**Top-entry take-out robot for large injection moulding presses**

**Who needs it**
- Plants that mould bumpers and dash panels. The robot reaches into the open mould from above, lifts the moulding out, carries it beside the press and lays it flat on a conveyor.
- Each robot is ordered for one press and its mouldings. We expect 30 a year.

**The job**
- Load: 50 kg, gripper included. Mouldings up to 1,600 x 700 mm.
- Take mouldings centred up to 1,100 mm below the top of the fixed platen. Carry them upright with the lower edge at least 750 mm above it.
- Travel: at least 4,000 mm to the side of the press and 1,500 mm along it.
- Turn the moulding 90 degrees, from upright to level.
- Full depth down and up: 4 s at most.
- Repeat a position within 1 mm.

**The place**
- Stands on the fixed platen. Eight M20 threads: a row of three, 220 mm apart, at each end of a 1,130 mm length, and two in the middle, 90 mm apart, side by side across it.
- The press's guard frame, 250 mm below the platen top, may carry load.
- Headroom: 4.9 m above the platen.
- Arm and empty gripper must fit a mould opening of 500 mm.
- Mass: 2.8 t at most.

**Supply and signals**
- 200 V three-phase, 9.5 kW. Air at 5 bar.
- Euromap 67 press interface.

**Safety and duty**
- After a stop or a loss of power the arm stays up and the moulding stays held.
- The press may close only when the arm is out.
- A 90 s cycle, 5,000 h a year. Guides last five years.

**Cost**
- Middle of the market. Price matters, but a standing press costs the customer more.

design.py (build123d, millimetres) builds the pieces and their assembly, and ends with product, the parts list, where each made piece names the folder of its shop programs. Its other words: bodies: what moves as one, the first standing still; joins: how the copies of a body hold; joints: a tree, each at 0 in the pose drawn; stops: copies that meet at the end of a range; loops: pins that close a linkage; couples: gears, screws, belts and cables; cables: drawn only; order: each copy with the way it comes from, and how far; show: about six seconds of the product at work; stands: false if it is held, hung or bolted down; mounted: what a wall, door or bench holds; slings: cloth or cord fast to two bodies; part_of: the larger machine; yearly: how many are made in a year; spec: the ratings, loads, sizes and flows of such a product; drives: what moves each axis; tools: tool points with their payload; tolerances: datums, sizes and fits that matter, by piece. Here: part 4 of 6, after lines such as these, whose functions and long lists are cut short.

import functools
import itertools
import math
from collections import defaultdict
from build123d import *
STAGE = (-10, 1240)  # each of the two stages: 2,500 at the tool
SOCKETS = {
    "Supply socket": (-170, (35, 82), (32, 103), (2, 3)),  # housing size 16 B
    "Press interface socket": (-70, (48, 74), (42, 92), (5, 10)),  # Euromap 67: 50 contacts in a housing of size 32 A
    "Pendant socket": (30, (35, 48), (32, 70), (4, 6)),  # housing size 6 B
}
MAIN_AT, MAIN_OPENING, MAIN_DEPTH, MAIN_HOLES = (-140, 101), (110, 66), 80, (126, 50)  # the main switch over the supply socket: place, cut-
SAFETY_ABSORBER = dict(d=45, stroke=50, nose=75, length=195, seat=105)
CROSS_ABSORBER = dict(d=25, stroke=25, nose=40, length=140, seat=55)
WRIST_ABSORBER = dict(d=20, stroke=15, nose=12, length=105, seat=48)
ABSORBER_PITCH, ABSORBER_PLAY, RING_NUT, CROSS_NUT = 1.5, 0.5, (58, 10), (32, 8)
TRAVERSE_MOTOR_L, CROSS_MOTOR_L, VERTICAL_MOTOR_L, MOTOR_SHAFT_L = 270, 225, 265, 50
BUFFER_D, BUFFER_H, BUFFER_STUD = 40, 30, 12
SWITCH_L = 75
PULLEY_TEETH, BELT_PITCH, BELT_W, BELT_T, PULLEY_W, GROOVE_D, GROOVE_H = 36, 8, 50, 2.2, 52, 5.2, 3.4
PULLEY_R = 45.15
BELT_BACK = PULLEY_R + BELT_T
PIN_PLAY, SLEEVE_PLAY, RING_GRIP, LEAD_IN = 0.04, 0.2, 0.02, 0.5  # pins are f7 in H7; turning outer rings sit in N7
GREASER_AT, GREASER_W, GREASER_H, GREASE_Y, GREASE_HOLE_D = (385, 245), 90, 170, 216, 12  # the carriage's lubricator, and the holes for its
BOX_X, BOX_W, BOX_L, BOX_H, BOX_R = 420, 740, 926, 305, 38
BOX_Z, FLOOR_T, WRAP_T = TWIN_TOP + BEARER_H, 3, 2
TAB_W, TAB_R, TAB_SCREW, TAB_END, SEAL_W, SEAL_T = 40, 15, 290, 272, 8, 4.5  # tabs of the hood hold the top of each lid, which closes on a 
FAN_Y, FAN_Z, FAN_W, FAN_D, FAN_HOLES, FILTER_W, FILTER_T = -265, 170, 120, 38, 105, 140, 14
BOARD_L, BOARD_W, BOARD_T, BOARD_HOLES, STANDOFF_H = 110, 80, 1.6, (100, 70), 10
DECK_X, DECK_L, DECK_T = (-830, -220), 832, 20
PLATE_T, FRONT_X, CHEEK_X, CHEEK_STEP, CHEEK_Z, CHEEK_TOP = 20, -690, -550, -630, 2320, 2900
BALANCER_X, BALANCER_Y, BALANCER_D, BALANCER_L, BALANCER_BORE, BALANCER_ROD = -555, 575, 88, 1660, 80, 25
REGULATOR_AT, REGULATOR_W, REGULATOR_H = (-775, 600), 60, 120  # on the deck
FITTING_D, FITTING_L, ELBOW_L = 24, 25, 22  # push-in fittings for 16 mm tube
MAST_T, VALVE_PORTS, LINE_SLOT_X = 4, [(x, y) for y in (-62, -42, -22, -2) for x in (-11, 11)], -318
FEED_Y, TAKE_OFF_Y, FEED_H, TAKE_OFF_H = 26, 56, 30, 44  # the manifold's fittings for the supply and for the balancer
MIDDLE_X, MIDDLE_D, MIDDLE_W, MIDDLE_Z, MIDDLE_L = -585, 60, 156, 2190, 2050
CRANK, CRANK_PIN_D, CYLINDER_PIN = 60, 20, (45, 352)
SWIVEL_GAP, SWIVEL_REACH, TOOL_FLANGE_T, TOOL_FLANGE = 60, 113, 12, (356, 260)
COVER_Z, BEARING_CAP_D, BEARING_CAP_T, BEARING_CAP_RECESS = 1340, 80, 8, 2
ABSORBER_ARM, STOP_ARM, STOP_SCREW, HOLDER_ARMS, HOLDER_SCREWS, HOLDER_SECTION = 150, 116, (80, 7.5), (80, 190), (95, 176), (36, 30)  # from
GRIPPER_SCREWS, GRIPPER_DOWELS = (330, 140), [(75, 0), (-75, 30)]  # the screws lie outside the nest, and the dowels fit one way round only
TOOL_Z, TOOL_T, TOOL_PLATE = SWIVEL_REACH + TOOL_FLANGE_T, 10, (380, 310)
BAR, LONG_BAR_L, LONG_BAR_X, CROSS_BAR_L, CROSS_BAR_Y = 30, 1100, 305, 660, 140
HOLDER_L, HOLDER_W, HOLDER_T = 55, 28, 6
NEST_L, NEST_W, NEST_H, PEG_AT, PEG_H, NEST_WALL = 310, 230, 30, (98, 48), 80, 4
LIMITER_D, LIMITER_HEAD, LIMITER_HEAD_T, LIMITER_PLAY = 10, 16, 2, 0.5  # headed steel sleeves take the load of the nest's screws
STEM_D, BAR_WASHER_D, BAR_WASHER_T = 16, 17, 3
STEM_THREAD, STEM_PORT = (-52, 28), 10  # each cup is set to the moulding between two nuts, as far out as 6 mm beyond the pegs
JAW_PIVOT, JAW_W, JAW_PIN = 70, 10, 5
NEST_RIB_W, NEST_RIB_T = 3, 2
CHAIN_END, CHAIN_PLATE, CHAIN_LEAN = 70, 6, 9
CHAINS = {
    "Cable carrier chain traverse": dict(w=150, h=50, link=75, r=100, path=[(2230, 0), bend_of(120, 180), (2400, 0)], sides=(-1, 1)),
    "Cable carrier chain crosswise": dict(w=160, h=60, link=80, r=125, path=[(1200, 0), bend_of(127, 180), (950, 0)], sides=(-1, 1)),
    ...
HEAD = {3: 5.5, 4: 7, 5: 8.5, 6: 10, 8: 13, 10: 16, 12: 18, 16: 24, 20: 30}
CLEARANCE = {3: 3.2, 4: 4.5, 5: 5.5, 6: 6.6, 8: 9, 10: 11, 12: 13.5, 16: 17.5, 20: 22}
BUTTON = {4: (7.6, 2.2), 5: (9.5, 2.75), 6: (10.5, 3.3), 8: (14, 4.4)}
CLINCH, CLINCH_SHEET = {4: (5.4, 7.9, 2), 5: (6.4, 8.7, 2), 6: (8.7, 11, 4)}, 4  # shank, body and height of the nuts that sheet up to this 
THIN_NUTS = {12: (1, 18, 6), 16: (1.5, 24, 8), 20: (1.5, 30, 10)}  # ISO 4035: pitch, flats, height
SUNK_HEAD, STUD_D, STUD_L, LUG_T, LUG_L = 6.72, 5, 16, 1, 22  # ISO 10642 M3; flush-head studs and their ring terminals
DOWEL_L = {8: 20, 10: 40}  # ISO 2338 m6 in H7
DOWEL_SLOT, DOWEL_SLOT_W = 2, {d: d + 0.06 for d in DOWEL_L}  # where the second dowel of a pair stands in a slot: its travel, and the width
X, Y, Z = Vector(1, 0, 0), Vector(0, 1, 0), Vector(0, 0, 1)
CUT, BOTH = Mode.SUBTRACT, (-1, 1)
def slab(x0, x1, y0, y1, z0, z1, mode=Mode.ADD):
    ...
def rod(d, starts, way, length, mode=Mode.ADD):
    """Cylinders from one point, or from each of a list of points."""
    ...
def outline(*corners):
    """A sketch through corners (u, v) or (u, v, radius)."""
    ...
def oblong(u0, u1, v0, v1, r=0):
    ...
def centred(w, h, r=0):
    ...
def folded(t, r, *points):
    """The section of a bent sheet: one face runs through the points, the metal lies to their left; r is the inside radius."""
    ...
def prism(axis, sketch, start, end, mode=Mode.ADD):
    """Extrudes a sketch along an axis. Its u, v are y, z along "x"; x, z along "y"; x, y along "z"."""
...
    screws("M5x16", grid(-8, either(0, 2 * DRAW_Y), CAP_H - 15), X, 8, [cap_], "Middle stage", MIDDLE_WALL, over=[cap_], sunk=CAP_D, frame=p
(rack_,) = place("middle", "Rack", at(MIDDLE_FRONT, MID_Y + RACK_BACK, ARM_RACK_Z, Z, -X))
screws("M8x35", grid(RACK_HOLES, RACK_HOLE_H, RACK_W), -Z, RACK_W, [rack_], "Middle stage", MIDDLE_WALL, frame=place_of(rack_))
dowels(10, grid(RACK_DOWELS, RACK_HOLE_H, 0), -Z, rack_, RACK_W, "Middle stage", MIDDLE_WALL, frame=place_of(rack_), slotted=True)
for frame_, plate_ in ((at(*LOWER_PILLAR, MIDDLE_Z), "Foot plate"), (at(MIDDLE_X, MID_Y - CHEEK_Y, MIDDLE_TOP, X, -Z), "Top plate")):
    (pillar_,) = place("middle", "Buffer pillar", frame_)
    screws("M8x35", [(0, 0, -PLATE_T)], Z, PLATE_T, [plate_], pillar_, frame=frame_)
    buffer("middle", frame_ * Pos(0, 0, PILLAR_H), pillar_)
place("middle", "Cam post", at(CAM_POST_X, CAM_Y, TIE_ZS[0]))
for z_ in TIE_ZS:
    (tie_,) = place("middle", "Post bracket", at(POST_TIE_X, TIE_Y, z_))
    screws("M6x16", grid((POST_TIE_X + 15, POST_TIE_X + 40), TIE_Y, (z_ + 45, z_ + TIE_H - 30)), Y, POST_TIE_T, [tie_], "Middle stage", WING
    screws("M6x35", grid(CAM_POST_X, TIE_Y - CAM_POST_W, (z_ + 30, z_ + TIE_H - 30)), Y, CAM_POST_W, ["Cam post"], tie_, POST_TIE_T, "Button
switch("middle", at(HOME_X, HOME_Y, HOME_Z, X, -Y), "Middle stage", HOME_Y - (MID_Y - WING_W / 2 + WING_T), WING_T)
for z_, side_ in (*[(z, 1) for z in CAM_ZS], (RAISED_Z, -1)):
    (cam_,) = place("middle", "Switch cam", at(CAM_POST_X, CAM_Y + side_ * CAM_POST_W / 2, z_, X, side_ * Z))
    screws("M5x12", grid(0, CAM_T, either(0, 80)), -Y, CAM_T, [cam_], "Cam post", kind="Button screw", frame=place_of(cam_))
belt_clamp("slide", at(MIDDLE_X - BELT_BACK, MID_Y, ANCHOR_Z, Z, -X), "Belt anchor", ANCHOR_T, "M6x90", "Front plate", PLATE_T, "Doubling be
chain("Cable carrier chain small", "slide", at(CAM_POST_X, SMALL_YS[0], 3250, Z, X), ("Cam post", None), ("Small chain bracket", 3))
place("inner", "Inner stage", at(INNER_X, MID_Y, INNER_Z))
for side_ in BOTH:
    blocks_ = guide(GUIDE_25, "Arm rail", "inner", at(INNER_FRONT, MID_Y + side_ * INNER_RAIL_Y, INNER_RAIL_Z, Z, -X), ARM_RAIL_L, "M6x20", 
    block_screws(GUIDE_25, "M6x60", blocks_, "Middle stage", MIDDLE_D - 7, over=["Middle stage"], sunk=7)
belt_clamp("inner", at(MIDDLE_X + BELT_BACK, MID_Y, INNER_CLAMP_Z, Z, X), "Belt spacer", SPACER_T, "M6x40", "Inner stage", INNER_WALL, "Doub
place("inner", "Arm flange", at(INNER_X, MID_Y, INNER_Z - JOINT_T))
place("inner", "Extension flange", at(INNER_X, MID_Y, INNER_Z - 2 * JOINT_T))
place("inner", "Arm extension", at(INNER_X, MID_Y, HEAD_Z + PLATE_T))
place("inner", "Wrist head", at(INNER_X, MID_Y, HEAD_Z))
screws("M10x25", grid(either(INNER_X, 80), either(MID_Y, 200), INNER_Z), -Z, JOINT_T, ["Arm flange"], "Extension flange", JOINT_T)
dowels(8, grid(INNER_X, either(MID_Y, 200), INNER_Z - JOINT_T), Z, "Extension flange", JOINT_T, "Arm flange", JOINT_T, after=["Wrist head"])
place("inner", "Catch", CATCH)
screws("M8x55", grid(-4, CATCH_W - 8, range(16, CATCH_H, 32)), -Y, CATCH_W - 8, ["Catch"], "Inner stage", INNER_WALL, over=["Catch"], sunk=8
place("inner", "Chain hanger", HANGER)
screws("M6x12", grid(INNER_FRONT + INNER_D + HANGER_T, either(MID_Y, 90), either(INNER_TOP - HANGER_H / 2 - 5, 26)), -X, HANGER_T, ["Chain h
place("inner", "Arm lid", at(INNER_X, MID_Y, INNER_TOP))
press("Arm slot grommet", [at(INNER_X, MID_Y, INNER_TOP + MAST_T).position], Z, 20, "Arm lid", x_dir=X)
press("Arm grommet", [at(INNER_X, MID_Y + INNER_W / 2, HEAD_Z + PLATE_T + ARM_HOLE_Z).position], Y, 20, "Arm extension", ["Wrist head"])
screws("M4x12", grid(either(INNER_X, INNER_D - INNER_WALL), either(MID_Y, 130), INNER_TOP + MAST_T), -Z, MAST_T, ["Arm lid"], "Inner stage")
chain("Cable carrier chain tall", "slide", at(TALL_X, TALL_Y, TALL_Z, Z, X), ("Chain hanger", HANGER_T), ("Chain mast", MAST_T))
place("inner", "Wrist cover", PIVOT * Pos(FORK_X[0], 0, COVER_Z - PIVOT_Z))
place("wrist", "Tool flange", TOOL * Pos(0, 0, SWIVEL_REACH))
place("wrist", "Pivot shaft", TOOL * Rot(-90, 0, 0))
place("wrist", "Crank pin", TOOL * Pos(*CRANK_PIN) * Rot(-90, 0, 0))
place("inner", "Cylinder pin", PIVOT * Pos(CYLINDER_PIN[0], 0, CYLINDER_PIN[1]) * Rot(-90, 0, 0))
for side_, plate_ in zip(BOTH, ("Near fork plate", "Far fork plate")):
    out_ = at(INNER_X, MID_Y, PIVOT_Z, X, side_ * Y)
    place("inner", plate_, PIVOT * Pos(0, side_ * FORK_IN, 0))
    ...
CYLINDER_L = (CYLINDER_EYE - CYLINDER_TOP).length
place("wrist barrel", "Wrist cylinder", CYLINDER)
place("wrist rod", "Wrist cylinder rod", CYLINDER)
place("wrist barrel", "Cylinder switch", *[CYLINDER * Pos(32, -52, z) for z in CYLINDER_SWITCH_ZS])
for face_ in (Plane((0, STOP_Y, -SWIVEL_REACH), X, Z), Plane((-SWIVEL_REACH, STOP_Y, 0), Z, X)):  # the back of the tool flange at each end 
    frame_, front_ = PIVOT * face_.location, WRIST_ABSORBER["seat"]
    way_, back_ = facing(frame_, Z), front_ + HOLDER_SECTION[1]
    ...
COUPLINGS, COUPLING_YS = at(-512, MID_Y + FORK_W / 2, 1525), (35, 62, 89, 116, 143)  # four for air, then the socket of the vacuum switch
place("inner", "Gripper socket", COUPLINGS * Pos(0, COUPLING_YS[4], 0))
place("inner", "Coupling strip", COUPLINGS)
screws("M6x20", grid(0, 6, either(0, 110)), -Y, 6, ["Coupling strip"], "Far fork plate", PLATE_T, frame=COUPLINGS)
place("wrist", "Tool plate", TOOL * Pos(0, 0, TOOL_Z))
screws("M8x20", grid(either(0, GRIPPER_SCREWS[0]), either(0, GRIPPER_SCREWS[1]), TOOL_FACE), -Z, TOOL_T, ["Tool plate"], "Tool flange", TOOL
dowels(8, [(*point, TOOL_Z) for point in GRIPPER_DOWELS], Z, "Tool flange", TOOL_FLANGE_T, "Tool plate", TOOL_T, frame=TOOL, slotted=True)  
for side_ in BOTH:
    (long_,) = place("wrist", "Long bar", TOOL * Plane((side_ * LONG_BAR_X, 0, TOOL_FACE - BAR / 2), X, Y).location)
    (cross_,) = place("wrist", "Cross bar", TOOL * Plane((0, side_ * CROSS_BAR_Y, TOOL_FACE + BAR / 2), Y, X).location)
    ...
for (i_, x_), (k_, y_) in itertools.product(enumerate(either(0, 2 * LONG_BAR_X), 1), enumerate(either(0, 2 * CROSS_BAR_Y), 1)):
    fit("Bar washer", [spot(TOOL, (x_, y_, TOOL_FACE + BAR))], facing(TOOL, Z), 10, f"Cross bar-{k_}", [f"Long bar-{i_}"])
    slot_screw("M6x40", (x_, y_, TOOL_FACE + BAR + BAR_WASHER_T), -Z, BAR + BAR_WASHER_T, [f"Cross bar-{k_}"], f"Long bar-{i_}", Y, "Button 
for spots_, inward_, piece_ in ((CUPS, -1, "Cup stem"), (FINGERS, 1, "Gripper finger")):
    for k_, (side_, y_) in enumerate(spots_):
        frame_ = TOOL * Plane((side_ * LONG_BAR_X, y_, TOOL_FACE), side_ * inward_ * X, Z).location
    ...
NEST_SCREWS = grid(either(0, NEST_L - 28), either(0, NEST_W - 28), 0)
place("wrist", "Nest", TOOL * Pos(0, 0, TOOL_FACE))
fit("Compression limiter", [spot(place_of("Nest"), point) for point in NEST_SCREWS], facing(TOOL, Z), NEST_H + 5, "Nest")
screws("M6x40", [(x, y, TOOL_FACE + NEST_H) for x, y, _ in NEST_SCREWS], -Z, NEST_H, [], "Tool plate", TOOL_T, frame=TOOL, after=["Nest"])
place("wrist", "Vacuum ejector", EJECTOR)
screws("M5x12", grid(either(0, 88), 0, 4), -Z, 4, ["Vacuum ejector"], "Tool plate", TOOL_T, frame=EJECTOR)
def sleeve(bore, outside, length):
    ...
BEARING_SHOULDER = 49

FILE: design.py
def make_bearing_cap():
    r = BEARING_CAP_D / 2
    with BuildPart() as p:
        turned((0, BEARING_CAP_RECESS), (BEARING_SHOULDER / 2, BEARING_CAP_RECESS), (BEARING_SHOULDER / 2, 0), (r, 0), (r, BEARING_CAP_T - 1), (r - 1, BEARING_CAP_T), (0, BEARING_CAP_T))
        screw_holes("Bearing cap")
    return p.part


def make_absorber_holder():
    with BuildPart() as p:
        slab(*HOLDER_ARMS, *either(0, HOLDER_SECTION[0]), 0, HOLDER_SECTION[1])
        screw_holes("Absorber holder")
    return p.part


# ---------------------------------------------------------------- gripper
def make_tool_plate():
    with BuildPart() as p:
        prism("z", centred(*TOOL_PLATE, 5), 0, TOOL_T)
        with BuildSketch():
            with Locations(GRIPPER_DOWELS[1]):
                SlotCenterToCenter(DOWEL_SLOT, DOWEL_SLOT_W[8])
        extrude(amount=TOOL_T, mode=CUT)
        screw_holes("Tool plate")
    return p.part


def bar_section():
    """Slot profile 30 x 30, slot 8."""
    half = BAR / 2
    slot = [(half, 4.1), (half - 2.2, 4.1), (half - 2.2, 8.2), (half - 5, 8.2), (half - 9, 4.5)]
    slot = outline(*slot, *[(x, -y) for x, y in reversed(slot)])
    with BuildSketch() as sketch:
        RectangleRounded(BAR, BAR, 2)
        with PolarLocations(0, 4):
            add(slot, mode=CUT)
        Circle(3.4, mode=CUT)
    return sketch.sketch


def bar(piece, length):
    with BuildPart() as p:
        prism("z", bar_section(), -length / 2, length / 2)
        screw_holes(piece)
    return p.part


def make_long_bar():
    return bar("Long bar", LONG_BAR_L)


def make_cross_bar():
    return bar("Cross bar", CROSS_BAR_L)


def make_holder():
    with BuildPart() as p:
        with BuildSketch():
            with Locations((HOLDER_L / 2, 0)):
                SlotCenterToCenter(HOLDER_L, HOLDER_W)
        extrude(amount=HOLDER_T)
        screw_holes("Holder")
    return p.part


def make_nest():
    """The green block: a hollow base, a ribbed middle and four tapered pegs that centre the moulding."""
    wall, pegs = NEST_WALL, grid(either(0, 2 * PEG_AT[0]), either(0, 2 * PEG_AT[1]), NEST_H)
    with BuildPart() as p:
        prism("z", centred(NEST_L, NEST_W, 8), 0, NEST_H)
        prism("z", centred(NEST_L - 2 * wall, NEST_W - 2 * wall, 4), 0, NEST_H - wall, CUT)
        with Locations(*NEST_SCREWS):
            Box(22, 22, NEST_H, align=(Align.CENTER, Align.CENTER, Align.MIN))
        with Locations(*grid(range(-90, 91, 60), either(0, NEST_W), 0)):
            Box(NEST_RIB_W, 2 * NEST_RIB_T, NEST_H, align=(Align.CENTER, Align.CENTER, Align.MIN))
        with Locations(*grid(either(0, NEST_L), either(0, 76), 0)):
            Box(2 * NEST_RIB_T, NEST_RIB_W, NEST_H, align=(Align.CENTER, Align.CENTER, Align.MIN))
        slab(-58, 58, -92, 92, NEST_H, NEST_H + 26)
        with Locations((0, 0, NEST_H + 13)):
            with GridLocations(37, 45, 3, 4):
                Box(31, 39, 26, mode=CUT)
        peg = loft([centred(78, 84, 14), Pos(0, 0, PEG_H) * centred(44, 48, 12)], mode=Mode.PRIVATE)
        core = loft([Pos(0, 0, -wall) * centred(70, 76, 10), Pos(0, 0, PEG_H - wall) * centred(37, 41, 8)], mode=Mode.PRIVATE)
        with Locations(*pegs):
            add(peg)
            add(core, mode=CUT)
        rod(16, pegs, Z, PEG_H, CUT)
        with Locations(*[(x, y, NEST_H) for x, y, _ in NEST_SCREWS]):
            CounterBoreHole((LIMITER_D + LIMITER_PLAY) / 2, (LIMITER_HEAD + LIMITER_PLAY) / 2, LIMITER_HEAD_T, NEST_H)
    return p.part


# ---------------------------------------------------------------- bought parts
@functools.cache
def make_screw(standard, d, length):
    r, tip = d / 2, min(0.12 * d, 0.6)
    shank = [(0, -length), (r - tip, -length), (r, tip - length), (r, 0)]
    with BuildPart() as p:
        if standard == "ISO4762":
            top, head = d, HEAD[d] / 2
            turned(*shank, (head, 0), (head, 0.9 * d), (head - 0.1 * d, d), (0, d))
        elif standard == "ISO7380":
            head, top = BUTTON[d][0] / 2, BUTTON[d][1]
            turned(*shank, (head, 0), (head, 0.15 * top), (0.9 * head, 0.4 * top), (0.42 * head, top), (0, top))
        elif standard == "ISO10642":
            top = 0
            turned(*shank[:-1], (r, r - 1.12 * d), (1.12 * d, 0), (0, 0))
        else:
            top = 0
            turned(*shank, (0, 0))
        with BuildSketch(Plane.XY.offset(top)):
            RegularPolygon({"ISO4762": 0.8, "ISO7380": 0.6, "ISO10642": 0.65, "ISO4026": 0.5}[standard] * d / 2, 6, major_radius=False)
        extrude(amount=-(0.35 if standard in ("ISO7380", "ISO10642") else 0.55) * d, mode=CUT)
    return p.part


def rail_section(size, play=0):
    w, h, waist = size["w"] / 2 + play, size["h"], 0.12 * size["w"]
    side = [(w, 0), (w, 0.3 * h), (w - waist, 0.42 * h), (w - waist, 0.62 * h), (w, 0.74 * h), (w, h - 1 + play), (w - 1, h + play)]
    return outline(*side, *[(-y, z) for y, z in reversed(side)])


def make_rail(piece, size, length):
    with BuildPart() as p:
        prism("x", rail_section(size), 0, length)
        screw_holes(piece)
    return p.part


def make_rail_bed(piece, size, length):
    with BuildPart() as p:
        slab(0, length, -size["w"] / 2, size["w"] / 2, 0, size["bed"])
        screw_holes(piece)
    return p.part


def make_guide_block(piece, size):
    w, top, under, body, cap = size["block_w"] / 2, size["top"], size["under"], size["body_l"] / 2, min(size["block_w"] / 2 - 1, size["w"])
    with BuildPart() as p:
        slab(-body, body, -w, w, top - 18, top)
        slab(-body, body, -cap - 1, cap + 1, under, top)
        slab(-size["block_l"] / 2, size["block_l"] / 2, -cap, cap, under, top - 2)  # end caps with their wipers
        prism("x", rail_section(size, 0.03), -size["block_l"] / 2, size["block_l"] / 2, CUT)
        screw_holes(piece)
    return p.part


def spigot(d, length):
    r = (d - PIN_PLAY) / 2
    turned((0, 0), (r, 0), (r, length - 1), (r - 1, length), (0, length))


def make_reducer(size, motor):
    side, back, collar = size["side"], -size["length"], size["shaft"] + 14
    with BuildPart() as p:
        prism("z", centred(side, side, 12), -28, 0)
        spigot(size["pilot"], 12)
        rod(side - 5, (0, 0, back), Z, size["length"])
        prism("z", centred(motor["side"], motor["side"], 14), back, back + 45)
        turned((0, back), (motor["pilot"] / 2, back), (motor["pilot"] / 2, back + 6), (33, back + 6), (33, back + 55), (side / 2 - 12, back + 55), (side / 2 - 12, -20), (collar / 2, -20), (collar / 2, 12), (0, 12), mode=CUT)
        screw_holes(f"Reducer {side}")
    return p.part


def make_reducer_output(size):
    """Planet carrier and keyed output shaft."""
    r, collar, carrier = size["shaft"] / 2 - 0.005, size["shaft"] / 2 + 6.97, size["side"] / 2 - 13
    with BuildPart() as p:
        turned((0, 80 - size["length"]), (carrier, 80 - size["length"]), (carrier, -20.05), (collar, -20.05), (collar, size["shoulder"]), (r, size["shoulder"]), (r, size["end"] - 1), (r - 1, size["end"]), (0, size["end"]))
        prism("z", oblong(0, size["key_top"], 0.01 - size["key"] / 2, size["key"] / 2 - 0.01, 0.6), size["shoulder"] + 3, size["end"] - 3)
    return p.part


def make_reducer_input(size, motor):
    """Sun wheel with the slit hub that clamps the motor's shaft."""
    back = -size["length"]
    with BuildPart() as p:
        turned((0, back + 14), (30, back + 14), (30, back + 34), (20, back + 34), (20, back + 48), (32.97, back + 48), (32.97, back + 55.05), (37, back + 55.05), (37, back + 62), (12, back + 62), (12, back + 79.9), (0, back + 79.9))
        rod(motor["shaft"], (0, 0, back), Z, MOTOR_SHAFT_L + 1, CUT)
        slab(0, 31, -1, 1, back, back + 46, CUT)
        screw_holes(f"Reducer {size['side']} input")
    return p.part


def motor_flat(size):
    """Half the width of a side of the housing, whose corners leave room for a key."""
    return (size["circle"] - HEAD[size["screw"]] - 6) / math.sqrt(2) - size["side"] / 2


def make_motor(piece, size, length):
    """Stator housing with flange, brake, encoder cap, and the sockets for power and encoder."""
    half, flat = size["side"] / 2, motor_flat(size)
    with BuildPart() as p:
        prism("z", centred(size["side"], size["side"], 14), -size["flange"], 0)
        spigot(size["pilot"], 5)
        prism("z", outline((half, -flat), (half, flat), (flat, half), (-flat, half), (-half, flat), (-half, -flat), (-flat, -half), (flat, -half)), 36 - length, 0)
        rod(0.75 * size["side"], (0, 0, -length), Z, 40)
        rod(28, (0, 0, 60 - length), X, half + 28)
        rod(20, (0, 0, 18 - length), X, half + 12)
        turned((0, 50 - length), (0.55 * half, 50 - length), (0.55 * half, -20), (size["shaft"] / 2 + 0.03, -20), (size["shaft"] / 2 + 0.03, 5), (0, 5), mode=CUT)
        screw_holes(piece)
    return p.part


def make_rotor(size, length):
    r, core = size["shaft"] / 2, 0.275 * size["side"] - 0.5
    with BuildPart() as p:
        turned((0, 50.05 - length), (core, 50.05 - length), (core, -20.05), (r, -20.05), (r, MOTOR_SHAFT_L - 1), (r - 1, MOTOR_SHAFT_L), (0, MOTOR_SHAFT_L))
    return p.part


def make_ring(size, inner):
    bore, middle, outside, width = size
    return sleeve(bore, middle, width) if inner else sleeve(middle + 0.1, outside, width)


def make_belt(span, width=BELT_W):
    """The band that holds the steel cords."""
    with BuildPart() as p:
        with BuildSketch():
            with Locations((span / 2, 0)):
                SlotCenterToCenter(span, 2 * BELT_BACK)
                SlotCenterToCenter(span, 2 * PULLEY_R, mode=CUT)
        extrude(amount=width / 2, both=True)
    return p.part


def make_chain(piece):
    """Two rows of side links, cross bars inside and outside, and a plate at each end."""
    size = CHAINS[piece]
    length, w, h = chain_length(size), size["w"] / 2, size["h"] / 2
    count = round((length - 2 * CHAIN_END) / size["link"])
    step = (length - 2 * CHAIN_END) / count
    joints = [CHAIN_END + k * step for k in range(count + 1)]
    edges = [[along(size, 0, side * h), *[along(size, s + shift, side * (h - notch)) for s in joints for shift, notch in ((-2, 0), (0, 0.3 * h), (2, 0))], along(size, length, side * h)] for side in BOTH]
    station = lambda s, aside: Location(along(size, s, aside), math.degrees(walk(size["path"], s)[2]))
    with BuildSketch() as links:
        Polygon(*edges[0], *edges[1][::-1], align=None)
        with Locations(*[along(size, s) for s in joints]):
            RegularPolygon(0.3 * h, 4, mode=CUT)
    row, bar = Solid.extrude(links.face(), 8 * Z), Pos(-0.2 * step, -2, 7 - w) * Solid.make_box(0.4 * step, 4, 2 * w - 14)
    plate = Pos(2 - CHAIN_END / 2, -CHAIN_PLATE / 2, 8 - w) * Solid.make_box(CHAIN_END - 4, CHAIN_PLATE, 2 * w - 16)
    with BuildPart() as p:
        add([Pos(0, 0, -w) * row, Pos(0, 0, w - 8) * row,
             *[station(s + step / 2, side * (h - 6)) * bar for s in joints[:-1] for side in BOTH],
             *[station(s, side * (h - CHAIN_PLATE / 2)) * plate for s, side in zip((CHAIN_END / 2 - 2, length - CHAIN_END / 2 + 2), size["sides"])]])
        screw_holes(piece)
    return p.part


def make_buffer():
    with BuildPart() as p:
        turned((0, -BUFFER_STUD), (4, -BUFFER_STUD), (4, 0), (BUFFER_D / 2, 0), (BUFFER_D / 2, BUFFER_H, 6), (0, BUFFER_H))
    return p.part


def make_proximity_switch():
    with BuildPart() as p:
        turned((0, 0), (5.2, 0), (6, 0.8), (6, SWITCH_L - 4), (4.5, SWITCH_L - 4), (4.5, SWITCH_L), (0, SWITCH_L))
    return p.part


def make_module(piece):
    """A unit on two feet; the amplifiers and the resistor have fins, and all have a terminal strip toward -x."""
    length, width, height = MODULES[piece][1]
    with BuildPart() as p:
        slab(-length / 2 - 18, length / 2 + 18, -width / 2, width / 2, 0, 3)
        slab(-length / 2, length / 2, -width / 2, width / 2, 0, height)
        slab(-length / 2, -length / 2 + 14, -width / 2, width / 2, height - 12, height, CUT)
        if "amplifier" in piece or "resistor" in piece:
            for y in range(-width // 2 + 4, width // 2 - 7, 9):
                slab(length / 2 - 60, length / 2, y, y + 5, 8, height, CUT)
        screw_holes(piece)
    return p.part


def make_fan():
    with BuildPart() as p:
        prism("z", centred(FAN_W, FAN_W, 6), 0, FAN_D)
        rod(FAN_W - 6, (0, 0, 0), Z, FAN_D, CUT)
        rod(50, (0, 0, 2), Z, FAN_D - 2)
        with Locations((0, 0, FAN_D / 2)):
            with PolarLocations(40, 7):
                Box(37, 2, 30, rotation=(40, 0, 0))
        screw_holes("Fan")
    return p.part


def make_air_filter():
    with BuildPart() as p:
        prism("z", centred(FILTER_W, FILTER_W, 8), 0, FILTER_T)
        rod(FAN_W - 6, (0, 0, 0), Z, FILTER_T - 4, CUT)
        with BuildSketch():
            with GridLocations(0, 10, 1, 9):
                SlotOverall(FAN_W, 7)
        extrude(amount=FILTER_T, mode=CUT)
        screw_holes("Air filter")
    return p.part


def make_lid_seal():
    x, top = BOX_W / 2 + WRAP_T + SEAL_T, BOX_H + SEAL_T
    with BuildPart() as p:
        prism("y", folded(SEAL_T, BOX_R + WRAP_T, (x, 12), (x, top), (-x, top), (-x, 12)), -SEAL_W / 2, SEAL_W / 2)
    return p.part


def make_socket(piece):
    """A bulkhead housing; its insert reaches back through the panel."""
    _, (w, h), (across, along_), (columns, rows) = SOCKETS[piece]
    with BuildPart() as p:
        prism("z", centred(max(w, across) + 11, along_ + 11, 4), 0, 4)
        prism("z", centred(w + 7, h + 7, 4), 4, 29)
        prism("z", centred(w - 1, h - 1, 2), -14, 0)
        prism("z", centred(w, h, 2), 15, 29, CUT)
        with Locations((0, 0, 20)):
            with GridLocations(w / (columns + 1), h / (rows + 1), columns, rows):
                Box(2, 2, 10)
        screw_holes(piece)
    return p.part


def make_emergency_stop():
    with BuildPart() as p:
        prism("z", centred(72, 150, 6), 0, 4)
        prism("z", centred(72, 80, 8), 4, 56)
        screw_holes("Emergency stop")
    return p.part


def make_emergency_stop_button():
    with BuildPart() as p:
        turned((0, 56), (12, 56), (12, 72), (20, 72), (20, 84, 6), (0, 84))
    return p.part


def make_main_switch():
    """A circuit breaker in a flush housing, which reaches back through the panel."""
    (w, h), (across, _) = MAIN_OPENING, MAIN_HOLES
    with BuildPart() as p:
        prism("z", centred(across + 14, h + 14, 5), 0, 4)
        prism("z", centred(w - 1, h - 1, 2), -MAIN_DEPTH, 0)
        prism("z", centred(64, 64, 6), 4, 14)
        screw_holes("Main switch")
    return p.part


def make_main_switch_handle():
    with BuildPart() as p:
        rod(54, (0, 0, 14), Z, 8)
        prism("z", centred(14, 54, 5), 22, 42)
        rod(8, (-7, 14, 32), X, 14, CUT)  # takes a padlock
    return p.part


def make_filter_regulator():
    with BuildPart() as p:
        slab(-42, 42, -10, 72, 0, 4)
        slab(-35, 35, -10, 45, 4, 100)
        rod(56, (0, -10, 66), -Y, 110)
        rod(44, (0, 45, 66), Y, 50)
        rod(42, (0, 18, 100), Z, 22)
        rod(20, (-55, 18, 66), X, 20)
        screw_holes("Filter regulator")
    return p.part


def make_shut_off_valve():
    with BuildPart() as p:
        slab(44, 96, -32, 45, 0, 4)
        slab(35, 100, -10, 45, 4, 98)
        rod(40, (68, 18, 98), Z, 24)  # the knob takes a padlock
        rod(FITTING_D, (100, 18, 66), X, FITTING_L)
        screw_holes("Shut-off valve")
    return p.part


def make_pressure_switch():
    with BuildPart() as p:
        turned((0, -8), (5, -8), (5, 0), (14, 0), (14, 35, 3), (0, 35))
    return p.part


def make_valve_manifold():
    with BuildPart() as p:
        slab(-42, 42, -72, 72, 0, 28)
        for y in (-52, -26, 0, 26, 52):
            slab(-26, 26, y - 12, y + 12, 28, 90)
        rod(14, [(x, -y, 0) for x, y in VALVE_PORTS], -Z, 12)
        rod(FITTING_D, (0, -FEED_Y, 0), -Z, FEED_H)
        rod(FITTING_D, (0, -TAKE_OFF_Y, 0), -Z, TAKE_OFF_H + FITTING_D / 2 + 2)
        rod(FITTING_D - 2, (0, -TAKE_OFF_Y, -TAKE_OFF_H), -X, ELBOW_L)
        screw_holes("Valve manifold")
    return p.part


def make_lubricator():
    with BuildPart() as p:
        prism("y", oblong(-68, 0, -58, 25, 6), -78, 78)
        slab(0, 30, -62, 62, 0, 5)
        screw_holes("Lubricator")
    return p.part


def make_carriage_lubricator():
    with BuildPart() as p:
        prism("z", centred(GREASER_W, GREASER_W, 6), 0, 5)
        prism("z", centred(GREASER_W - 30, GREASER_W, 4), 5, 50)
        rod(GREASER_W - 10, (0, 0, 50), Z, GREASER_H - 50)
        screw_holes("Carriage lubricator")
    return p.part


BALANCER_PISTON = CHEEK_Z - MIDDLE_Z + STAGE[1] + 60


def make_balancer_barrel():
    r, gland, top = BALANCER_D / 2, BALANCER_ROD / 2 + 0.05, BALANCER_L
    with BuildPart() as p:
        turned((gland, -PLATE_T - 12), (20, -PLATE_T - 12), (20, 0), (r + 1, 0), (r + 1, 40), (r, 40), (r, top - 40), (r + 1, top - 40), (r + 1, top, 4), (20, top), (20, top + 22), (9, top + 22), (9, top + 90), (0, top + 90),
               (0, top - 40), (BALANCER_BORE / 2, top - 40), (BALANCER_BORE / 2, 40), (gland, 40))
        rod(FITTING_D, (4 - r, 0, 22), -X, FITTING_L + 4)
        screw_holes("Balancer barrel")
    return p.part


def make_balancer_rod():
    with BuildPart() as p:
        rod(BALANCER_ROD, (0, 0, 0), Z, BALANCER_PISTON)
        rod(BALANCER_BORE - 0.1, (0, 0, BALANCER_PISTON), Z, 40)
        screw_holes("Balancer rod")
    return p.part


PISTON, CYLINDER_PORTS = (107, 132), ((0, 52), (16, 192), (-16, 235))  # the third port frees the rod lock


def make_wrist_cylinder():
    half = SWIVEL_GAP / 2 - 0.2
    with BuildPart() as p:
        rod(44, (-half, 0, 0), X, 2 * half)
        slab(-half, half, -22, 22, 0, 40)
        rod(110, (0, 0, 40), Z, 165)
        rod(90, (0, 0, 205), Z, 60)  # the rod lock
        rod(14, [(x, 0, z) for x, z in CYLINDER_PORTS], -Y, 68)
        slab(26, 38, -52, -30, 55, 185)  # the rail for the switches
        rod(100, (0, 0, PISTON[0] - 45), Z, PISTON[1] - PISTON[0] + 90, CUT)
        rod(25.1, (0, 0, PISTON[1]), Z, 140, CUT)
        rod(CRANK_PIN_D + 0.03, (-half, 0, 0), X, 2 * half, CUT)
    return p.part


def make_wrist_cylinder_rod():
    half = SWIVEL_GAP / 2 - 0.2
    with BuildPart() as p:
        rod(99.9, (0, 0, PISTON[0]), Z, PISTON[1] - PISTON[0])
        rod(25, (0, 0, PISTON[1]), Z, CYLINDER_L - PISTON[1])
        rod(40, (-half, 0, CYLINDER_L), X, 2 * half)
        rod(CRANK_PIN_D + 0.03, (-half, 0, CYLINDER_L), X, 2 * half, CUT)
    return p.part


def make_cylinder_switch():
    with BuildPart() as p:
        slab(-4, 4, -7, 0, -14, 14)
    return p.part


def make_absorber(size):
    """From its button: rod, then the threaded body."""
    r, nose, head = size["d"] / 2, size["nose"], min(size["d"] / 3, size["nose"] - 4)
    with BuildPart() as p:
        turned((0, 0), (0.8 * r, 0, 1), (0.8 * r, head), (0.35 * r, head), (0.35 * r, nose), (r, nose), (r, size["length"]), (0, size["length"]))
    return p.part


def make_ring_nut():
    outside, height = RING_NUT
    with BuildPart() as p:
        rod(outside, (0, 0, 0), Z, height)
        rod(SAFETY_ABSORBER["d"], (0, 0, 0), Z, height, CUT)
        with PolarLocations(outside / 2, 4):
            Box(5, 6, 2 * height, mode=CUT)  # for a hook spanner
    return p.part


def make_absorber_nut():
    with BuildPart() as p:
        hexagon(CROSS_ABSORBER["d"], *CROSS_NUT)
    return p.part


def make_stop_screw():
    length, head = STOP_SCREW
    with BuildPart() as p:
        hexagon(0, 18, head)
        turned((0, -length), (5.4, -length), (6, 0.6 - length), (6, 0), (0, 0))
    return p.part


def make_coupling_strip():
    with BuildPart() as p:
        slab(-12, 12, 0, 6, -64, 64)
        slab(-12, 12, 6, 160, -14, 14)
        rod(18, grid(0, COUPLING_YS[:4], -46), Z, 92)
        screw_holes("Coupling strip")
    return p.part


def make_gripper_socket():
    with BuildPart() as p:
        turned((0, -46), (7, -46), (7, -14), (8, -14), (8, 14), (10, 14), (10, 20), (7, 20), (7, 46), (0, 46))
    return p.part


def make_vacuum_ejector():
    with BuildPart() as p:
        slab(-52, 52, -10, 10, 0, 4)
        prism("y", oblong(-34, 34, 4, 92, 6), -10, 45)
        rod(48, (0, 45, 62), Y, 32)  # silencer
        screw_holes("Vacuum ejector")
    return p.part


def make_slot_nut():
    side = [(3.9, 0.3), (3.9, 2.2), (7, 2.2), (7, 5), (5.5, 7)]
    with BuildPart() as p:
        prism("x", outline(*side, *[(-y, z) for y, z in reversed(side)]), -10, 10)
        screw_holes("Slot nut")
    return p.part


def make_bar_plug():
    with BuildPart() as p:
        prism("z", centred(BAR, BAR, 2), 0, 4)
        rod(6.84, (0, 0, -10), Z, 10)
    return p.part


def make_cup_stem():
    r, (back, front) = STEM_D / 2, STEM_THREAD
    with BuildPart() as p:
        turned((0, back - STEM_PORT), (5, back - STEM_PORT), (5, back), (r, back), (r, front), (5, front), (5, front + 22), (0, front + 22))
    return p.part


def make_suction_cup():
    with BuildPart() as p:
        turned((4.85, 16), (12, 16), (12, 26), (25, 32), (17, 39), (29, 52), (26, 52), (13, 39), (20, 32), (4.85, 30))
    return p.part


def make_gripper_finger():
    """Its piston swings the jaw on a pin in the forked top."""
    with BuildPart() as p:
        turned((0, -120), (4, -120), (4, -105), (8, -105), (8, 0), (11, 0), (11, JAW_PIVOT + 8), (0, JAW_PIVOT + 8))
        slab(-11, 11, -JAW_W / 2, JAW_W / 2, JAW_PIVOT - 8, JAW_PIVOT + 8, CUT)
        rod(JAW_PIN, (0, -JAW_W / 2, JAW_PIVOT), Y, JAW_W)
    return p.part


def make_gripper_finger_jaw():
    with BuildPart() as p:
        prism("y", outline((-7, JAW_PIVOT - 7, 6), (7, JAW_PIVOT - 7, 6), (7, 100, 4), (-30, 100, 3), (-30, 90, 3), (-7, 90, 2)), -11, 11)
        for side in BOTH:
            slab(-7, 7, side * (JAW_W / 2 - 0.1), side * 11, JAW_PIVOT - 7, JAW_PIVOT + 13, CUT)
        rod(JAW_PIN + 0.06, (0, -JAW_W / 2, JAW_PIVOT), Y, JAW_W, CUT)
    return p.part


def make_clinch_nut(d):
    shank, body, height = CLINCH[d]
    with BuildPart() as p:
        turned((d / 2, -0.9), (shank / 2, -0.9), (shank / 2, 0), (body / 2, 0), (body / 2, height), (d / 2, height))
    return p.part


def make_dowel(d):
    r, tip, length = d / 2, d / 10, DOWEL_L[d]
    with BuildPart() as p:
        turned((0, 0), (r - tip, 0), (r, tip), (r, length - tip), (r - tip, length), (0, length))
    return p.part


def make_grommet(hole, wall):
    """Its flange lies on the wall, and its lip springs out behind it."""
    r, bore = 1.01 * hole / 2, hole / 2 - 3.5
    with BuildPart() as p:
        turned((bore, 3, 1.5), (bore, -wall - 3, 1), (r - 1, -wall - 3), (r + 0.8, -wall), (r, -wall), (r, 0), (r + 3, 0), (r + 3, 3, 1.5))
    return p.part


def make_compression_limiter():
    bore, neck = CLEARANCE[6] / 2, NEST_H - LIMITER_HEAD_T
    with BuildPart() as p:
        turned((bore, 0), (LIMITER_D / 2, 0), (LIMITER_D / 2, neck), (LIMITER_HEAD / 2, neck), (LIMITER_HEAD / 2, NEST_H), (bore, NEST_H))
    return p.part


def make_bar_washer():
    return sleeve(6.4, BAR_WASHER_D, BAR_WASHER_T)


def hexagon(d, flats, height):
    """A nut's body, chamfered at both ends."""
    corner, drop = flats / math.sqrt(3), 0.077 * flats
    with BuildSketch() as sketch:
        RegularPolygon(flats / 2, 6, major_radius=False)
    prism("z", sketch.sketch, 0, height)
    turned((d / 2, 0), (flats / 2 - 0.1, 0), (corner + 0.1, drop), (corner + 0.1, height - drop), (flats / 2 - 0.1, height), (d / 2, height), mode=Mode.INTERSECT)


def make_thin_nut(d):
    with BuildPart() as p:
        hexagon(d, *THIN_NUTS[d][1:])
    return p.part


def make_lock_nut():
    with BuildPart() as p:
        hexagon(STUD_D, 8, 4.7)
        turned((STUD_D / 2, 4.7), (3.75, 4.7), (3.2, 6.2), (STUD_D / 2, 6.2))
    return p.part


def make_stud():
    r = STUD_D / 2
    with BuildPart() as p:
        turned((0, 0), (r, 0), (r, STUD_L - 0.6), (r - 0.6, STUD_L), (0, STUD_L))
    return p.part


def make_earth_lug():
    with BuildPart() as p:
        rod(10, (0, 0, 0), Z, LUG_T)
        slab(0, 12, -2.5, 2.5, 0, LUG_T)
        rod(5.5, (10, 0, 3), X, LUG_L - 10)
        rod(5.3, (0, 0, 0), Z, LUG_T, CUT)
    return p.part


def make_slot_grommet(slot, wall):
    """An oblong grommet: flange, groove and lip."""
    w, h, r = slot
    with BuildPart() as p:
        for more, low, high in ((4, 0, 2), (0.1, -wall, 0), (0.8, -wall - 2, -wall)):
            prism("z", centred(w + 2 * more, h + 2 * more, r + more), low, high)
        prism("z", centred(w - 5, h - 5, r - 2.5), -wall - 2, 2, CUT)
    return p.part


def make_balancer_regulator():
    with BuildPart() as p:
        prism("z", centred(REGULATOR_W, REGULATOR_W, 6), 0, REGULATOR_H)
        rod(40, (0, 0, REGULATOR_H), Z, 36)  # the knob locks when it is pushed in
        rod(FITTING_D, (-REGULATOR_W / 2, 0, TAKE_OFF_H - DECK_T), -X, FITTING_L)
        rod(FITTING_D, (0, 0, 0), -Z, DECK_T + FITTING_L)
        screw_holes("Balancer regulator")
    return p.part


def make_standoff():
    return sleeve(3, 4.2, STANDOFF_H)


# ---------------------------------------------------------------- materials and finishes
STEEL, C45, ALUMINIUM, SHEET_ALUMINIUM = "mild steel S235", "steel C45", "aluminium 6061-T6", "aluminium 5052-H32"
WHITE, CAP_BLUE, TRAY_BLUE, YELLOW, BLACK = "#e4e2da paint", "#7f9cc0 paint", "#6f849c paint", "#e0b010 paint", "black paint"
MADE = {
    (STEEL, WHITE): [
        "Base plate", "Column", "Column rib", "Column fin", "Column gusset", "Pedestal flange", "Riser foot", "Riser front", "Riser back", "Riser end", "Riser gusset",
        "Riser cover", "Connector panel", "Web side", "Web floor", "Web end", "Traverse rail seat", "Rack seat", "Switch dog",
        "Traverse chain tray", "Carriage plate", "Bridge", "Drive bracket", "Motor plate", "Chain arm", "Root flange", "Near beam", "Far beam", "Twin beam nose", "Twin beam end",
        "Crosswise rail seat", "Beam pad", "Box bearer", "Crosswise stop", "Striker", "Valve box", "Box hanger", "Chain mast", "Junction box", "Junction box lid", "Small chain bracket",
        "Switch bracket", "Post bracket", "Switch cam", "Chain hanger", "Wrist cover", "Bulkhead", "Strike block", "Zone cam", "Absorber block", "Catch", "Arm lid"],
    ("structural steel S355", WHITE): ["Traverse beam", "Traverse stop", "Foot plate", "Top plate"],
    (SHEET_ALUMINIUM, "aluminium"): ["Pulley flange", "Motor collar"],
    ("alloy steel 42CrMo4", "steel"): ["Rack"],
    (STEEL, TRAY_BLUE): ["Near tray", "Far tray"],
    (STEEL, YELLOW): ["Post", "Post cap", "Short sill", "Long sill", "Cross sill", "Short brace", "Long brace"],
    (C45, "steel"): ["Traverse pinion", "Vertical pinion", "Idler shaft", "Tip shaft", "Idler spacer", "Pivot shaft", "Crank pin", "Cylinder pin", "Pivot spacer", "Cylinder spacer"],
    (ALUMINIUM, WHITE): [
        "Tip tie", "Tip strut", "Deck", "Near cheek", "Far cheek", "Front plate", "Bottom plate", "Middle stage", "Idler fork", "Inner stage", "Arm flange",
        "Extension flange", "Arm extension", "Wrist head", "Near fork plate", "Far fork plate", "Cam post", "Deck gusset"],
    (ALUMINIUM, "aluminium"): [
        "Drive pulley", "Idler pulley", "Belt clamp", "Belt anchor", "Belt spacer", "Buffer pillar", "Swivel arm", "Tool flange", "Absorber holder", "Holder"],
    (ALUMINIUM, BLACK): ["Bearing cap", "Tool plate"],
    ("aluminium 6063-T6", BLACK): ["Long bar", "Cross bar"],
    (SHEET_ALUMINIUM, WHITE): ["Beam panel", "Tip panel", "Box floor", "Box hood"],
    ("ABS", "#e4e2da plastic"): ["Box lid"],
    ("PA12", CAP_BLUE): ["Beam cap left", "Beam cap right", "Tip cap left", "Tip cap right", "Pulley cap"],
    ("PA12", "#8fc23c paint"): ["Nest"],
    ("FR4", "#1f6b3a plastic"): ["Interface board"],
}


def male(d, pitch, start, end):
    return [{"male": True, "d": d, "pitch": pitch, "from": (0, 0, start), "to": (0, 0, end)}]


# Units that are bought: what they are, their material and finish, then each of their pieces with its grams
BOUGHT = [
    ("linear guide, profile rail size 45 x 5500 with long roller blocks, 127 kN", "steel", "steel", {"Traverse rail": 59400, "Guide block 45": 4100}),
    ("linear guide, profile rail size 25 x 2260 with self-lubricating blocks", "steel", "steel", {"Crosswise rail": 7200, "Crosswise guide block": 510}),
    ("linear guide, profile rail size 25 x 1900 with self-lubricating blocks", "steel", "steel", {"Arm rail": 6100, "Arm guide block": 510}),
    *[(f"steel-filled epoxy resin for bedding, {grams} g", "resin", "dark grey plastic", {piece: grams}) for piece, grams in (("Traverse rail bed", 1850), ("Crosswise rail bed", 340), ("Flange bed", 650))],
    ("planetary reducer size 115, 10:1, 210 N m, with lip seals", "steel", "dark grey paint", {"Reducer 115": 4800, "Reducer 115 output": 2400, "Reducer 115 input": 600}),
    ("planetary reducer size 142, 8:1, 450 N m, with lip seals", "steel", "dark grey paint", {"Reducer 142": 9000, "Reducer 142 output": 5200, "Reducer 142 input": 800}),
    ("AC servo motor 200 V 3 kW, 9.55 N m, 3000 rpm, with absolute encoder and 24 V spring brake 20 N m", "steel", BLACK, {"Traverse motor": 9500, "Traverse motor rotor": 3000}),
    ("AC servo motor 200 V 1.5 kW, 4.77 N m, 3000 rpm, with absolute encoder and 24 V spring brake 8 N m", "steel", BLACK, {"Crosswise motor": 6200, "Crosswise motor rotor": 1900}),
    ("AC servo motor 200 V 4.5 kW, 21.5 N m, 2000 rpm, with absolute encoder and 24 V spring brake 43 N m", "steel", BLACK, {"Vertical motor": 17000, "Vertical motor rotor": 7000}),
    ("air cylinder 80 x 1500, 10 bar, with cushions and a breather on top", "aluminium", "aluminium", {"Balancer barrel": 7500, "Balancer rod": 6000}),
    ("air cylinder 100 x 90, 10 bar, with cushions, throttles, clevis, rod eye, spring rod lock 5 kN and two 24 V end switches", "aluminium", "aluminium",
     {"Wrist cylinder": 4100, "Wrist cylinder rod": 1200, "Cylinder switch": 10}),
    ("ball bearing 6006-2RS", "steel", "steel", {"Bearing 6006 outer ring": 75, "Bearing 6006 inner ring": 45}),
    ("toothed belt 8M-50, steel cords, crosswise length", "TPU", "#dcd8cc plastic", {"Crosswise belt": 1750}),
    ("toothed belt 8M-25, steel cords, arm length", "TPU", "#dcd8cc plastic", {"Doubling belt": 675}),
    *[(f"cable carrier chain {size['w']} x {size['h']}, bend radius {size['r']}, with strain-relief combs", "PA6-GF30", "black plastic", {name: round(0.22 * chain_length(size) * math.sqrt(size["w"] * size["h"]) / 7, -2)}) for name, size in CHAINS.items()],
    ("urethane buffer 40 x 30 with stud M8", "TPU", "#c0281e plastic", {"Buffer": 50}),
    ("inductive proximity switch M12, 24 V PNP, 4 mm", "brass", "nickel", {"Proximity switch": 35}),
    ("fail-safe inductive switch M12, 24 V, two channels, 4 mm", "brass", "#e0b010 paint", {"Safety switch": 45}),
    ("safety shock absorber M45 x 1.5, 50 stroke, 2000 J", "steel", "blackened steel", {"Safety absorber": 1400}),
    ("safety shock absorber M25 x 1.5, 25 stroke, 350 J", "steel", "blackened steel", {"Crosswise absorber": 310}),
    ("shock absorber M20 x 1.5, 15 stroke, 58 J, 1.9 kN thrust, with side-load guide", "steel", "blackened steel", {"Shock absorber": 190}),
    ("slotted ring nut M45 x 1.5", "steel", "blackened steel", {"Ring nut": 80}),
    ("thin nut M25 x 1.5", "steel", "blackened steel", {"Absorber nut": 25}),
    ("heavy-duty socket 400 V 35 A, 6 poles and earth, housing 16 B", "aluminium", "grey paint", {"Supply socket": 320}),
    ("heavy-duty socket 24 V, 50 poles, Euromap 67, housing 32 A", "aluminium", "grey paint", {"Press interface socket": 340}),
    ("heavy-duty socket 24 V, 24 poles, housing 6 B, for the teach pendant", "aluminium", "grey paint", {"Pendant socket": 190}),
    ("main switch with circuit breaker, 3 poles 400 V 32 A, lockable, in a flush housing with earth terminal", "PC", "#e0b010 plastic", {"Main switch": 620, "Main switch handle": 40}),
    ("emergency stop button 24 V, two channels, in its box", "PC", "#e0b010 plastic", {"Emergency stop": 220, "Emergency stop button": 25}),
    ("air service unit 10 bar, G1/2: filter regulator, and lockable shut-off valve with exhaust and a gauge port M10 x 1", "aluminium", "grey paint", {"Filter regulator": 950, "Shut-off valve": 450}),
    ("pressure switch 24 V, 1 to 10 bar, M10 x 1", "brass", "nickel", {"Pressure switch": 80}),
    ("servo amplifier 200 V 3 kW, 55 A peak, with safe torque off, dynamic brake and brake output", "aluminium", "dark grey plastic", {"Traverse amplifier": 2700}),
    ("servo amplifier 200 V 1.5 kW, 35 A peak, with safe torque off, dynamic brake and brake output", "aluminium", "dark grey plastic", {"Crosswise amplifier": 1800}),
    ("servo amplifier 200 V 5 kW, 85 A peak, with safe torque off, dynamic brake and brake output", "aluminium", "dark grey plastic", {"Vertical amplifier": 4800}),
    ("motion controller 24 V 15 W", "PC", "dark grey plastic", {"Control unit": 700}),
    ("power supply 200 V to 24 V, 240 W, with fuse", "aluminium", "aluminium", {"Power supply": 950}),
    ("contactor 3 poles 200 V 40 A with circuit breaker, coil 24 V", "PA6", "grey plastic", {"Contactor": 650}),
    ("safety relay 24 V, two channels, with contacts that open at once and after 0.6 s", "PA6", "#e0b010 plastic", {"Safety relay": 250}),
    ("safety relay 24 V for guard and enabling switch, two channels, with contacts that open at once and after 0.6 s", "PA6", "#e0b010 plastic", {"Guard relay": 250}),
    ("safety relay 24 V, two channels, closes on either of two fail-safe switches", "PA6", "#e0b010 plastic", {"Mould area relay": 200}),
    ("brake relay module 24 V, three channels 2 A, with a varistor across each brake", "PA6", "grey plastic", {"Brake relay": 220}),
    ("terminal block 24 V, 75 ways, with earth terminal", "PA6", "grey plastic", {"Press terminals": 550}),
    ("braking resistor 13 ohm 300 W, with thermostat", "aluminium", "aluminium", {"Braking resistor": 900}),
    ("terminal block 24 V 10 A with eight electronic fuses, 1 to 4 A, and earth terminal", "PA6", "grey plastic", {"Terminal block": 400}),
    ("fan 24 V 18 W, 120 x 38, 250 m3/h", "PBT-GF30", "black plastic", {"Fan": 330}),
    ("air filter for a 120 fan, with mat G3", "ABS", "grey plastic", {"Air filter": 110}),
    ("self-adhesive foam seal 8 x 4.5", "foam", "black rubber", {"Lid seal": 8}),
    ("solenoid valve manifold 24 V, 10 bar: two double 3/2 valves, a 3/2 valve, a closed-centre 5/3 valve and a supply plate", "aluminium", "dark grey plastic", {"Valve manifold": 1500}),
    ("precision air regulator 10 bar, G1/2, with high relief flow", "aluminium", "grey paint", {"Balancer regulator": 900}),
    ("grease lubricator 24 V, 0.5 l, with timer", "PC", "dark grey plastic", {"Lubricator": 1200}),
    ("grease lubricator 24 V, 0.4 l, with five metered outlets", "PC", "dark grey plastic", {"Carriage lubricator": 1300}),
    ("strip of four quick couplings, 6 mm tube", "brass", "nickel", {"Coupling strip": 480}),
    ("M12 bulkhead socket 24 V, 4 poles, with its two plugs", "brass", "nickel", {"Gripper socket": 60}),
    ("vacuum ejector with silencer and 24 V vacuum switch", "PA6", "black plastic", {"Vacuum ejector": 420}),
    ("rubber grommet 40, groove 5", "rubber NBR", "black rubber", {"Beam grommet": 7}),
    ("rubber grommet 64, groove 3", "rubber NBR", "black rubber", {"Floor grommet": 10}),
    ("rubber grommet 64, groove 6", "rubber NBR", "black rubber", {"Riser grommet": 12}),
    ("rubber grommet 32, groove 8", "rubber NBR", "black rubber", {"Arm grommet": 7}),

    ("rubber grommet 40 x 166, groove 2", "rubber NBR", "black rubber", {"Line slot grommet": 12}),
    ("rubber grommet 90 x 40, groove 2", "rubber NBR", "black rubber", {"Chain slot grommet": 8}),
    ("rubber grommet 60 x 90, groove 4", "rubber NBR", "black rubber", {"Arm slot grommet": 11}),
    ("toothed ring terminal M5 for earth wire 4 mm2", "brass", "nickel", {"Earth lug": 3}),
    ("heavy washer DIN 7349 for M6", "steel", "zinc steel", {"Bar washer": 5}),
    ("headed compression limiter M6, 10 x 30", "steel", "zinc steel", {"Compression limiter": 12}),
    ("slot nut M6 for slot 8", "steel", "zinc steel", {"Slot nut": 7}),
    ("end plug for profile 30 x 30", "PP", "#c0281e plastic", {"Bar plug": 4}),
    ("sprung cup stem M16 x 1.5 x 80", "brass", "nickel", {"Cup stem": 110}),
    ("bellows suction cup 58", "rubber NBR", "#27407a rubber", {"Suction cup": 22}),
    ("gripper finger: single-acting air cylinder, 20 bore, with a jaw that swings 90 degrees, stem M16 x 1.5", "aluminium", BLACK, {"Gripper finger": 110, "Gripper finger jaw": 45}),
]
STUDS = {"Buffer": male(8, 1.25, 0, -BUFFER_STUD), "Cup stem": male(16, 1.5, *STEM_THREAD), "Gripper finger": male(16, 1.5, 0, -105), "Gripper socket": male(16, 1.5, 14, -14), "Pressure switch": male(10, 1, 0, -8)}
STUDS |= dict.fromkeys(("Proximity switch", "Safety switch"), male(12, 1, 1, SWITCH_L - 4))
STUDS |= {piece: male(size["d"], ABSORBER_PITCH, size["nose"], size["length"]) for piece, size in (("Safety absorber", SAFETY_ABSORBER), ("Crosswise absorber", CROSS_ABSORBER), ("Shock absorber", WRIST_ABSORBER))}
STUDS |= {piece: [male(size["d"], ABSORBER_PITCH, 0, nut[1])[0] | {"male": False}] for piece, size, nut in (("Ring nut", SAFETY_ABSORBER, RING_NUT), ("Absorber nut", CROSS_ABSORBER, CROSS_NUT))}

PIECES = {piece: {"folder": piece.lower().replace(" ", "_"), "material": material, "finish": finish} for (material, finish), pieces in MADE.items() for piece in pieces}
PIECES |= {piece: {"bought": what, "material": material, "finish": finish, "grams": grams} for what, material, finish, parts in BOUGHT for piece, grams in parts.items()}
PIECES |= {piece: {"bought": f"{standard} M{d}x{length}"} for piece, (standard, d, length) in SCREWS.items()}
PIECES |= {f"Clinch nut M{d}": {"bought": f"CLINCH M{d}"} for d in CLINCH} | {f"Dowel {d}x{length}": {"bought": f"ISO2338 {d}x{length}"} for d, length in DOWEL_L.items()}
PIECES |= {f"Thin nut M{d}": {"bought": f"ISO4035 M{d}x{pitch}"} for d, (pitch, _, _) in THIN_NUTS.items()}
PIECES |= {"Stud": {"bought": f"STUD M{STUD_D}x{STUD_L}"}, "Lock nut": {"bought": f"ISO7040 M{STUD_D}"}, "Stop screw": {"bought": f"ISO4017 M12x{STOP_SCREW[0]}"}, "Stop nut": {"bought": "ISO4035 M12"}}
PIECES |= {"Bearing 6004 inner ring": {"bought": "BEARING 6004"}, "Bearing 6004 outer ring": {"bought": "BEARING 6004"}, "Standoff": {"bought": f"STANDOFF M3x{STANDOFF_H}"}}
for piece_, entry_ in PIECES.items():
    if TAPS[piece_] or piece_ in STUDS:
        entry_["threads"] = [thread | {end: list(thread[end]) for end in ("from", "to")} for thread in STUDS.get(piece_) or threads_of(piece_)]
PIECES["Emergency stop button"]["finish"] = PIECES["Main switch handle"]["finish"] = "#c0281e plastic"
PIECES["Balancer rod"]["finish"] = PIECES["Wrist cylinder rod"]["finish"] = "chrome"
PIECES["Anchor screw M20x70"]["hosted"] = True


# ---------------------------------------------------------------- joins
def every(*names):
    """The copies that these names stand for: a piece's name stands for all of its copies."""
    return [copy for name in names for copy in ([name] if name in BODY else [f"{name}-{k + 1}" for k in range(len(AT[name]))])]


def some(piece, *numbers):
    return [f"{piece}-{k}" for k in numbers]


def joined(kind, hosts, *guests):
    """Joins the copies of each guest to the copies of a host, in equal shares."""
    hosts = every(*hosts) if isinstance(hosts, list) else every(hosts)
    lists = [every(*guest) if isinstance(guest, list) else every(guest) for guest in guests]
    return [[copy, hosts[k * len(hosts) // len(copies)], kind] for copies in lists for k, copy in enumerate(copies)]


JOINS = [  # MAG welds in steel, TIG in aluminium
    *joined("weld", "Base plate", "Column", "Column fin", "Column gusset"), *joined("weld", "Column", "Column rib", "Column fin", "Column gusset"),
    *joined("weld", "Pedestal flange", "Column", "Column fin"),
    *joined("weld", "Riser foot", "Riser front", "Riser back", "Riser end", "Riser gusset"), *joined("weld", "Riser front", "Riser end", "Riser gusset"), *joined("weld", "Riser back", "Riser end"),
    *joined("weld", "Traverse beam", "Riser front", "Riser back", "Riser end", "Web side", "Web end", "Traverse rail seat", "Rack seat", some("Switch dog", 1, 2), "Bulkhead", "Strike block", "Zone cam"),
    *[["Traverse beam-1", stop, "weld"] for stop in every("Traverse stop")], *joined("weld", "Traverse rail seat", "Traverse stop"), *joined("weld", "Riser end-2", "Web side"), *joined("weld", "Web floor", "Web side"),
    *joined("weld", ["Short sill", "Long sill"], "Post", ["Short brace", "Long brace"]), *joined("weld", "Post", "Post cap", ["Short brace", "Long brace"]), *joined("weld", "Cross sill", "Short sill", "Long sill"),
    *joined("weld", "Carriage plate", "Bridge", "Drive bracket"), *joined("weld", "Bridge", "Drive bracket"),
    *joined("weld", ["Near beam", "Far beam"], "Root flange", "Twin beam nose", "Crosswise rail seat", "Box bearer", some("Beam pad", 2, 4)),
    *joined("weld", "Twin beam nose", "Twin beam end", some("Beam pad", 1, 3)),
    *joined("weld", "Near beam", some("Switch dog", 3, 4)), *joined("weld", "Far beam", "Crosswise stop"), *joined("weld", "Tip tie", "Tip strut"),
    *joined("weld", "Inner stage", "Arm flange"), *joined("weld", "Arm extension", "Extension flange", "Wrist head"),
    *joined("glue", "Traverse rail seat", "Traverse rail bed"), *joined("glue", "Crosswise rail seat", "Crosswise rail bed"), *joined("glue", "Carriage plate", "Flange bed"), *joined("glue", "Box hood", "Lid seal"),
    *joined("press", "Idler pulley", "Bearing 6004 outer ring"), *joined("press", "Pivot shaft", "Bearing 6006 inner ring"),
    *joined("press", ["Box floor", "Junction box"], "Standoff"), *joined("press", ["Long bar-1", "Cross bar-1", "Long bar-2", "Cross bar-2"], "Bar plug"), *joined("press", "Cup stem", "Suction cup"),
    *[[copy, host, "press"] for copy, host in PRESSED],  # a grommet also has a lip behind its wall, and a stud a head that sinks into the sheet
    *joined("clamp", ["Traverse motor rotor", "Crosswise motor rotor", "Vertical motor rotor"], ["Reducer 115 input", "Reducer 142 input"]),
]


# ---------------------------------------------------------------- joints
def joint(name, kind, on, moves, point, axis, limits=None):
    point = point.position if isinstance(point, Location) else point
    return {"name": name, "type": kind, "on": on, "moves": moves, "at": list(point), "axis": list(axis)} | ({"range": list(limits)} if limits else {})


def per_mm(pitch_d):
    """Degrees that a wheel turns for each millimetre."""
    return 360 / (math.pi * pitch_d)
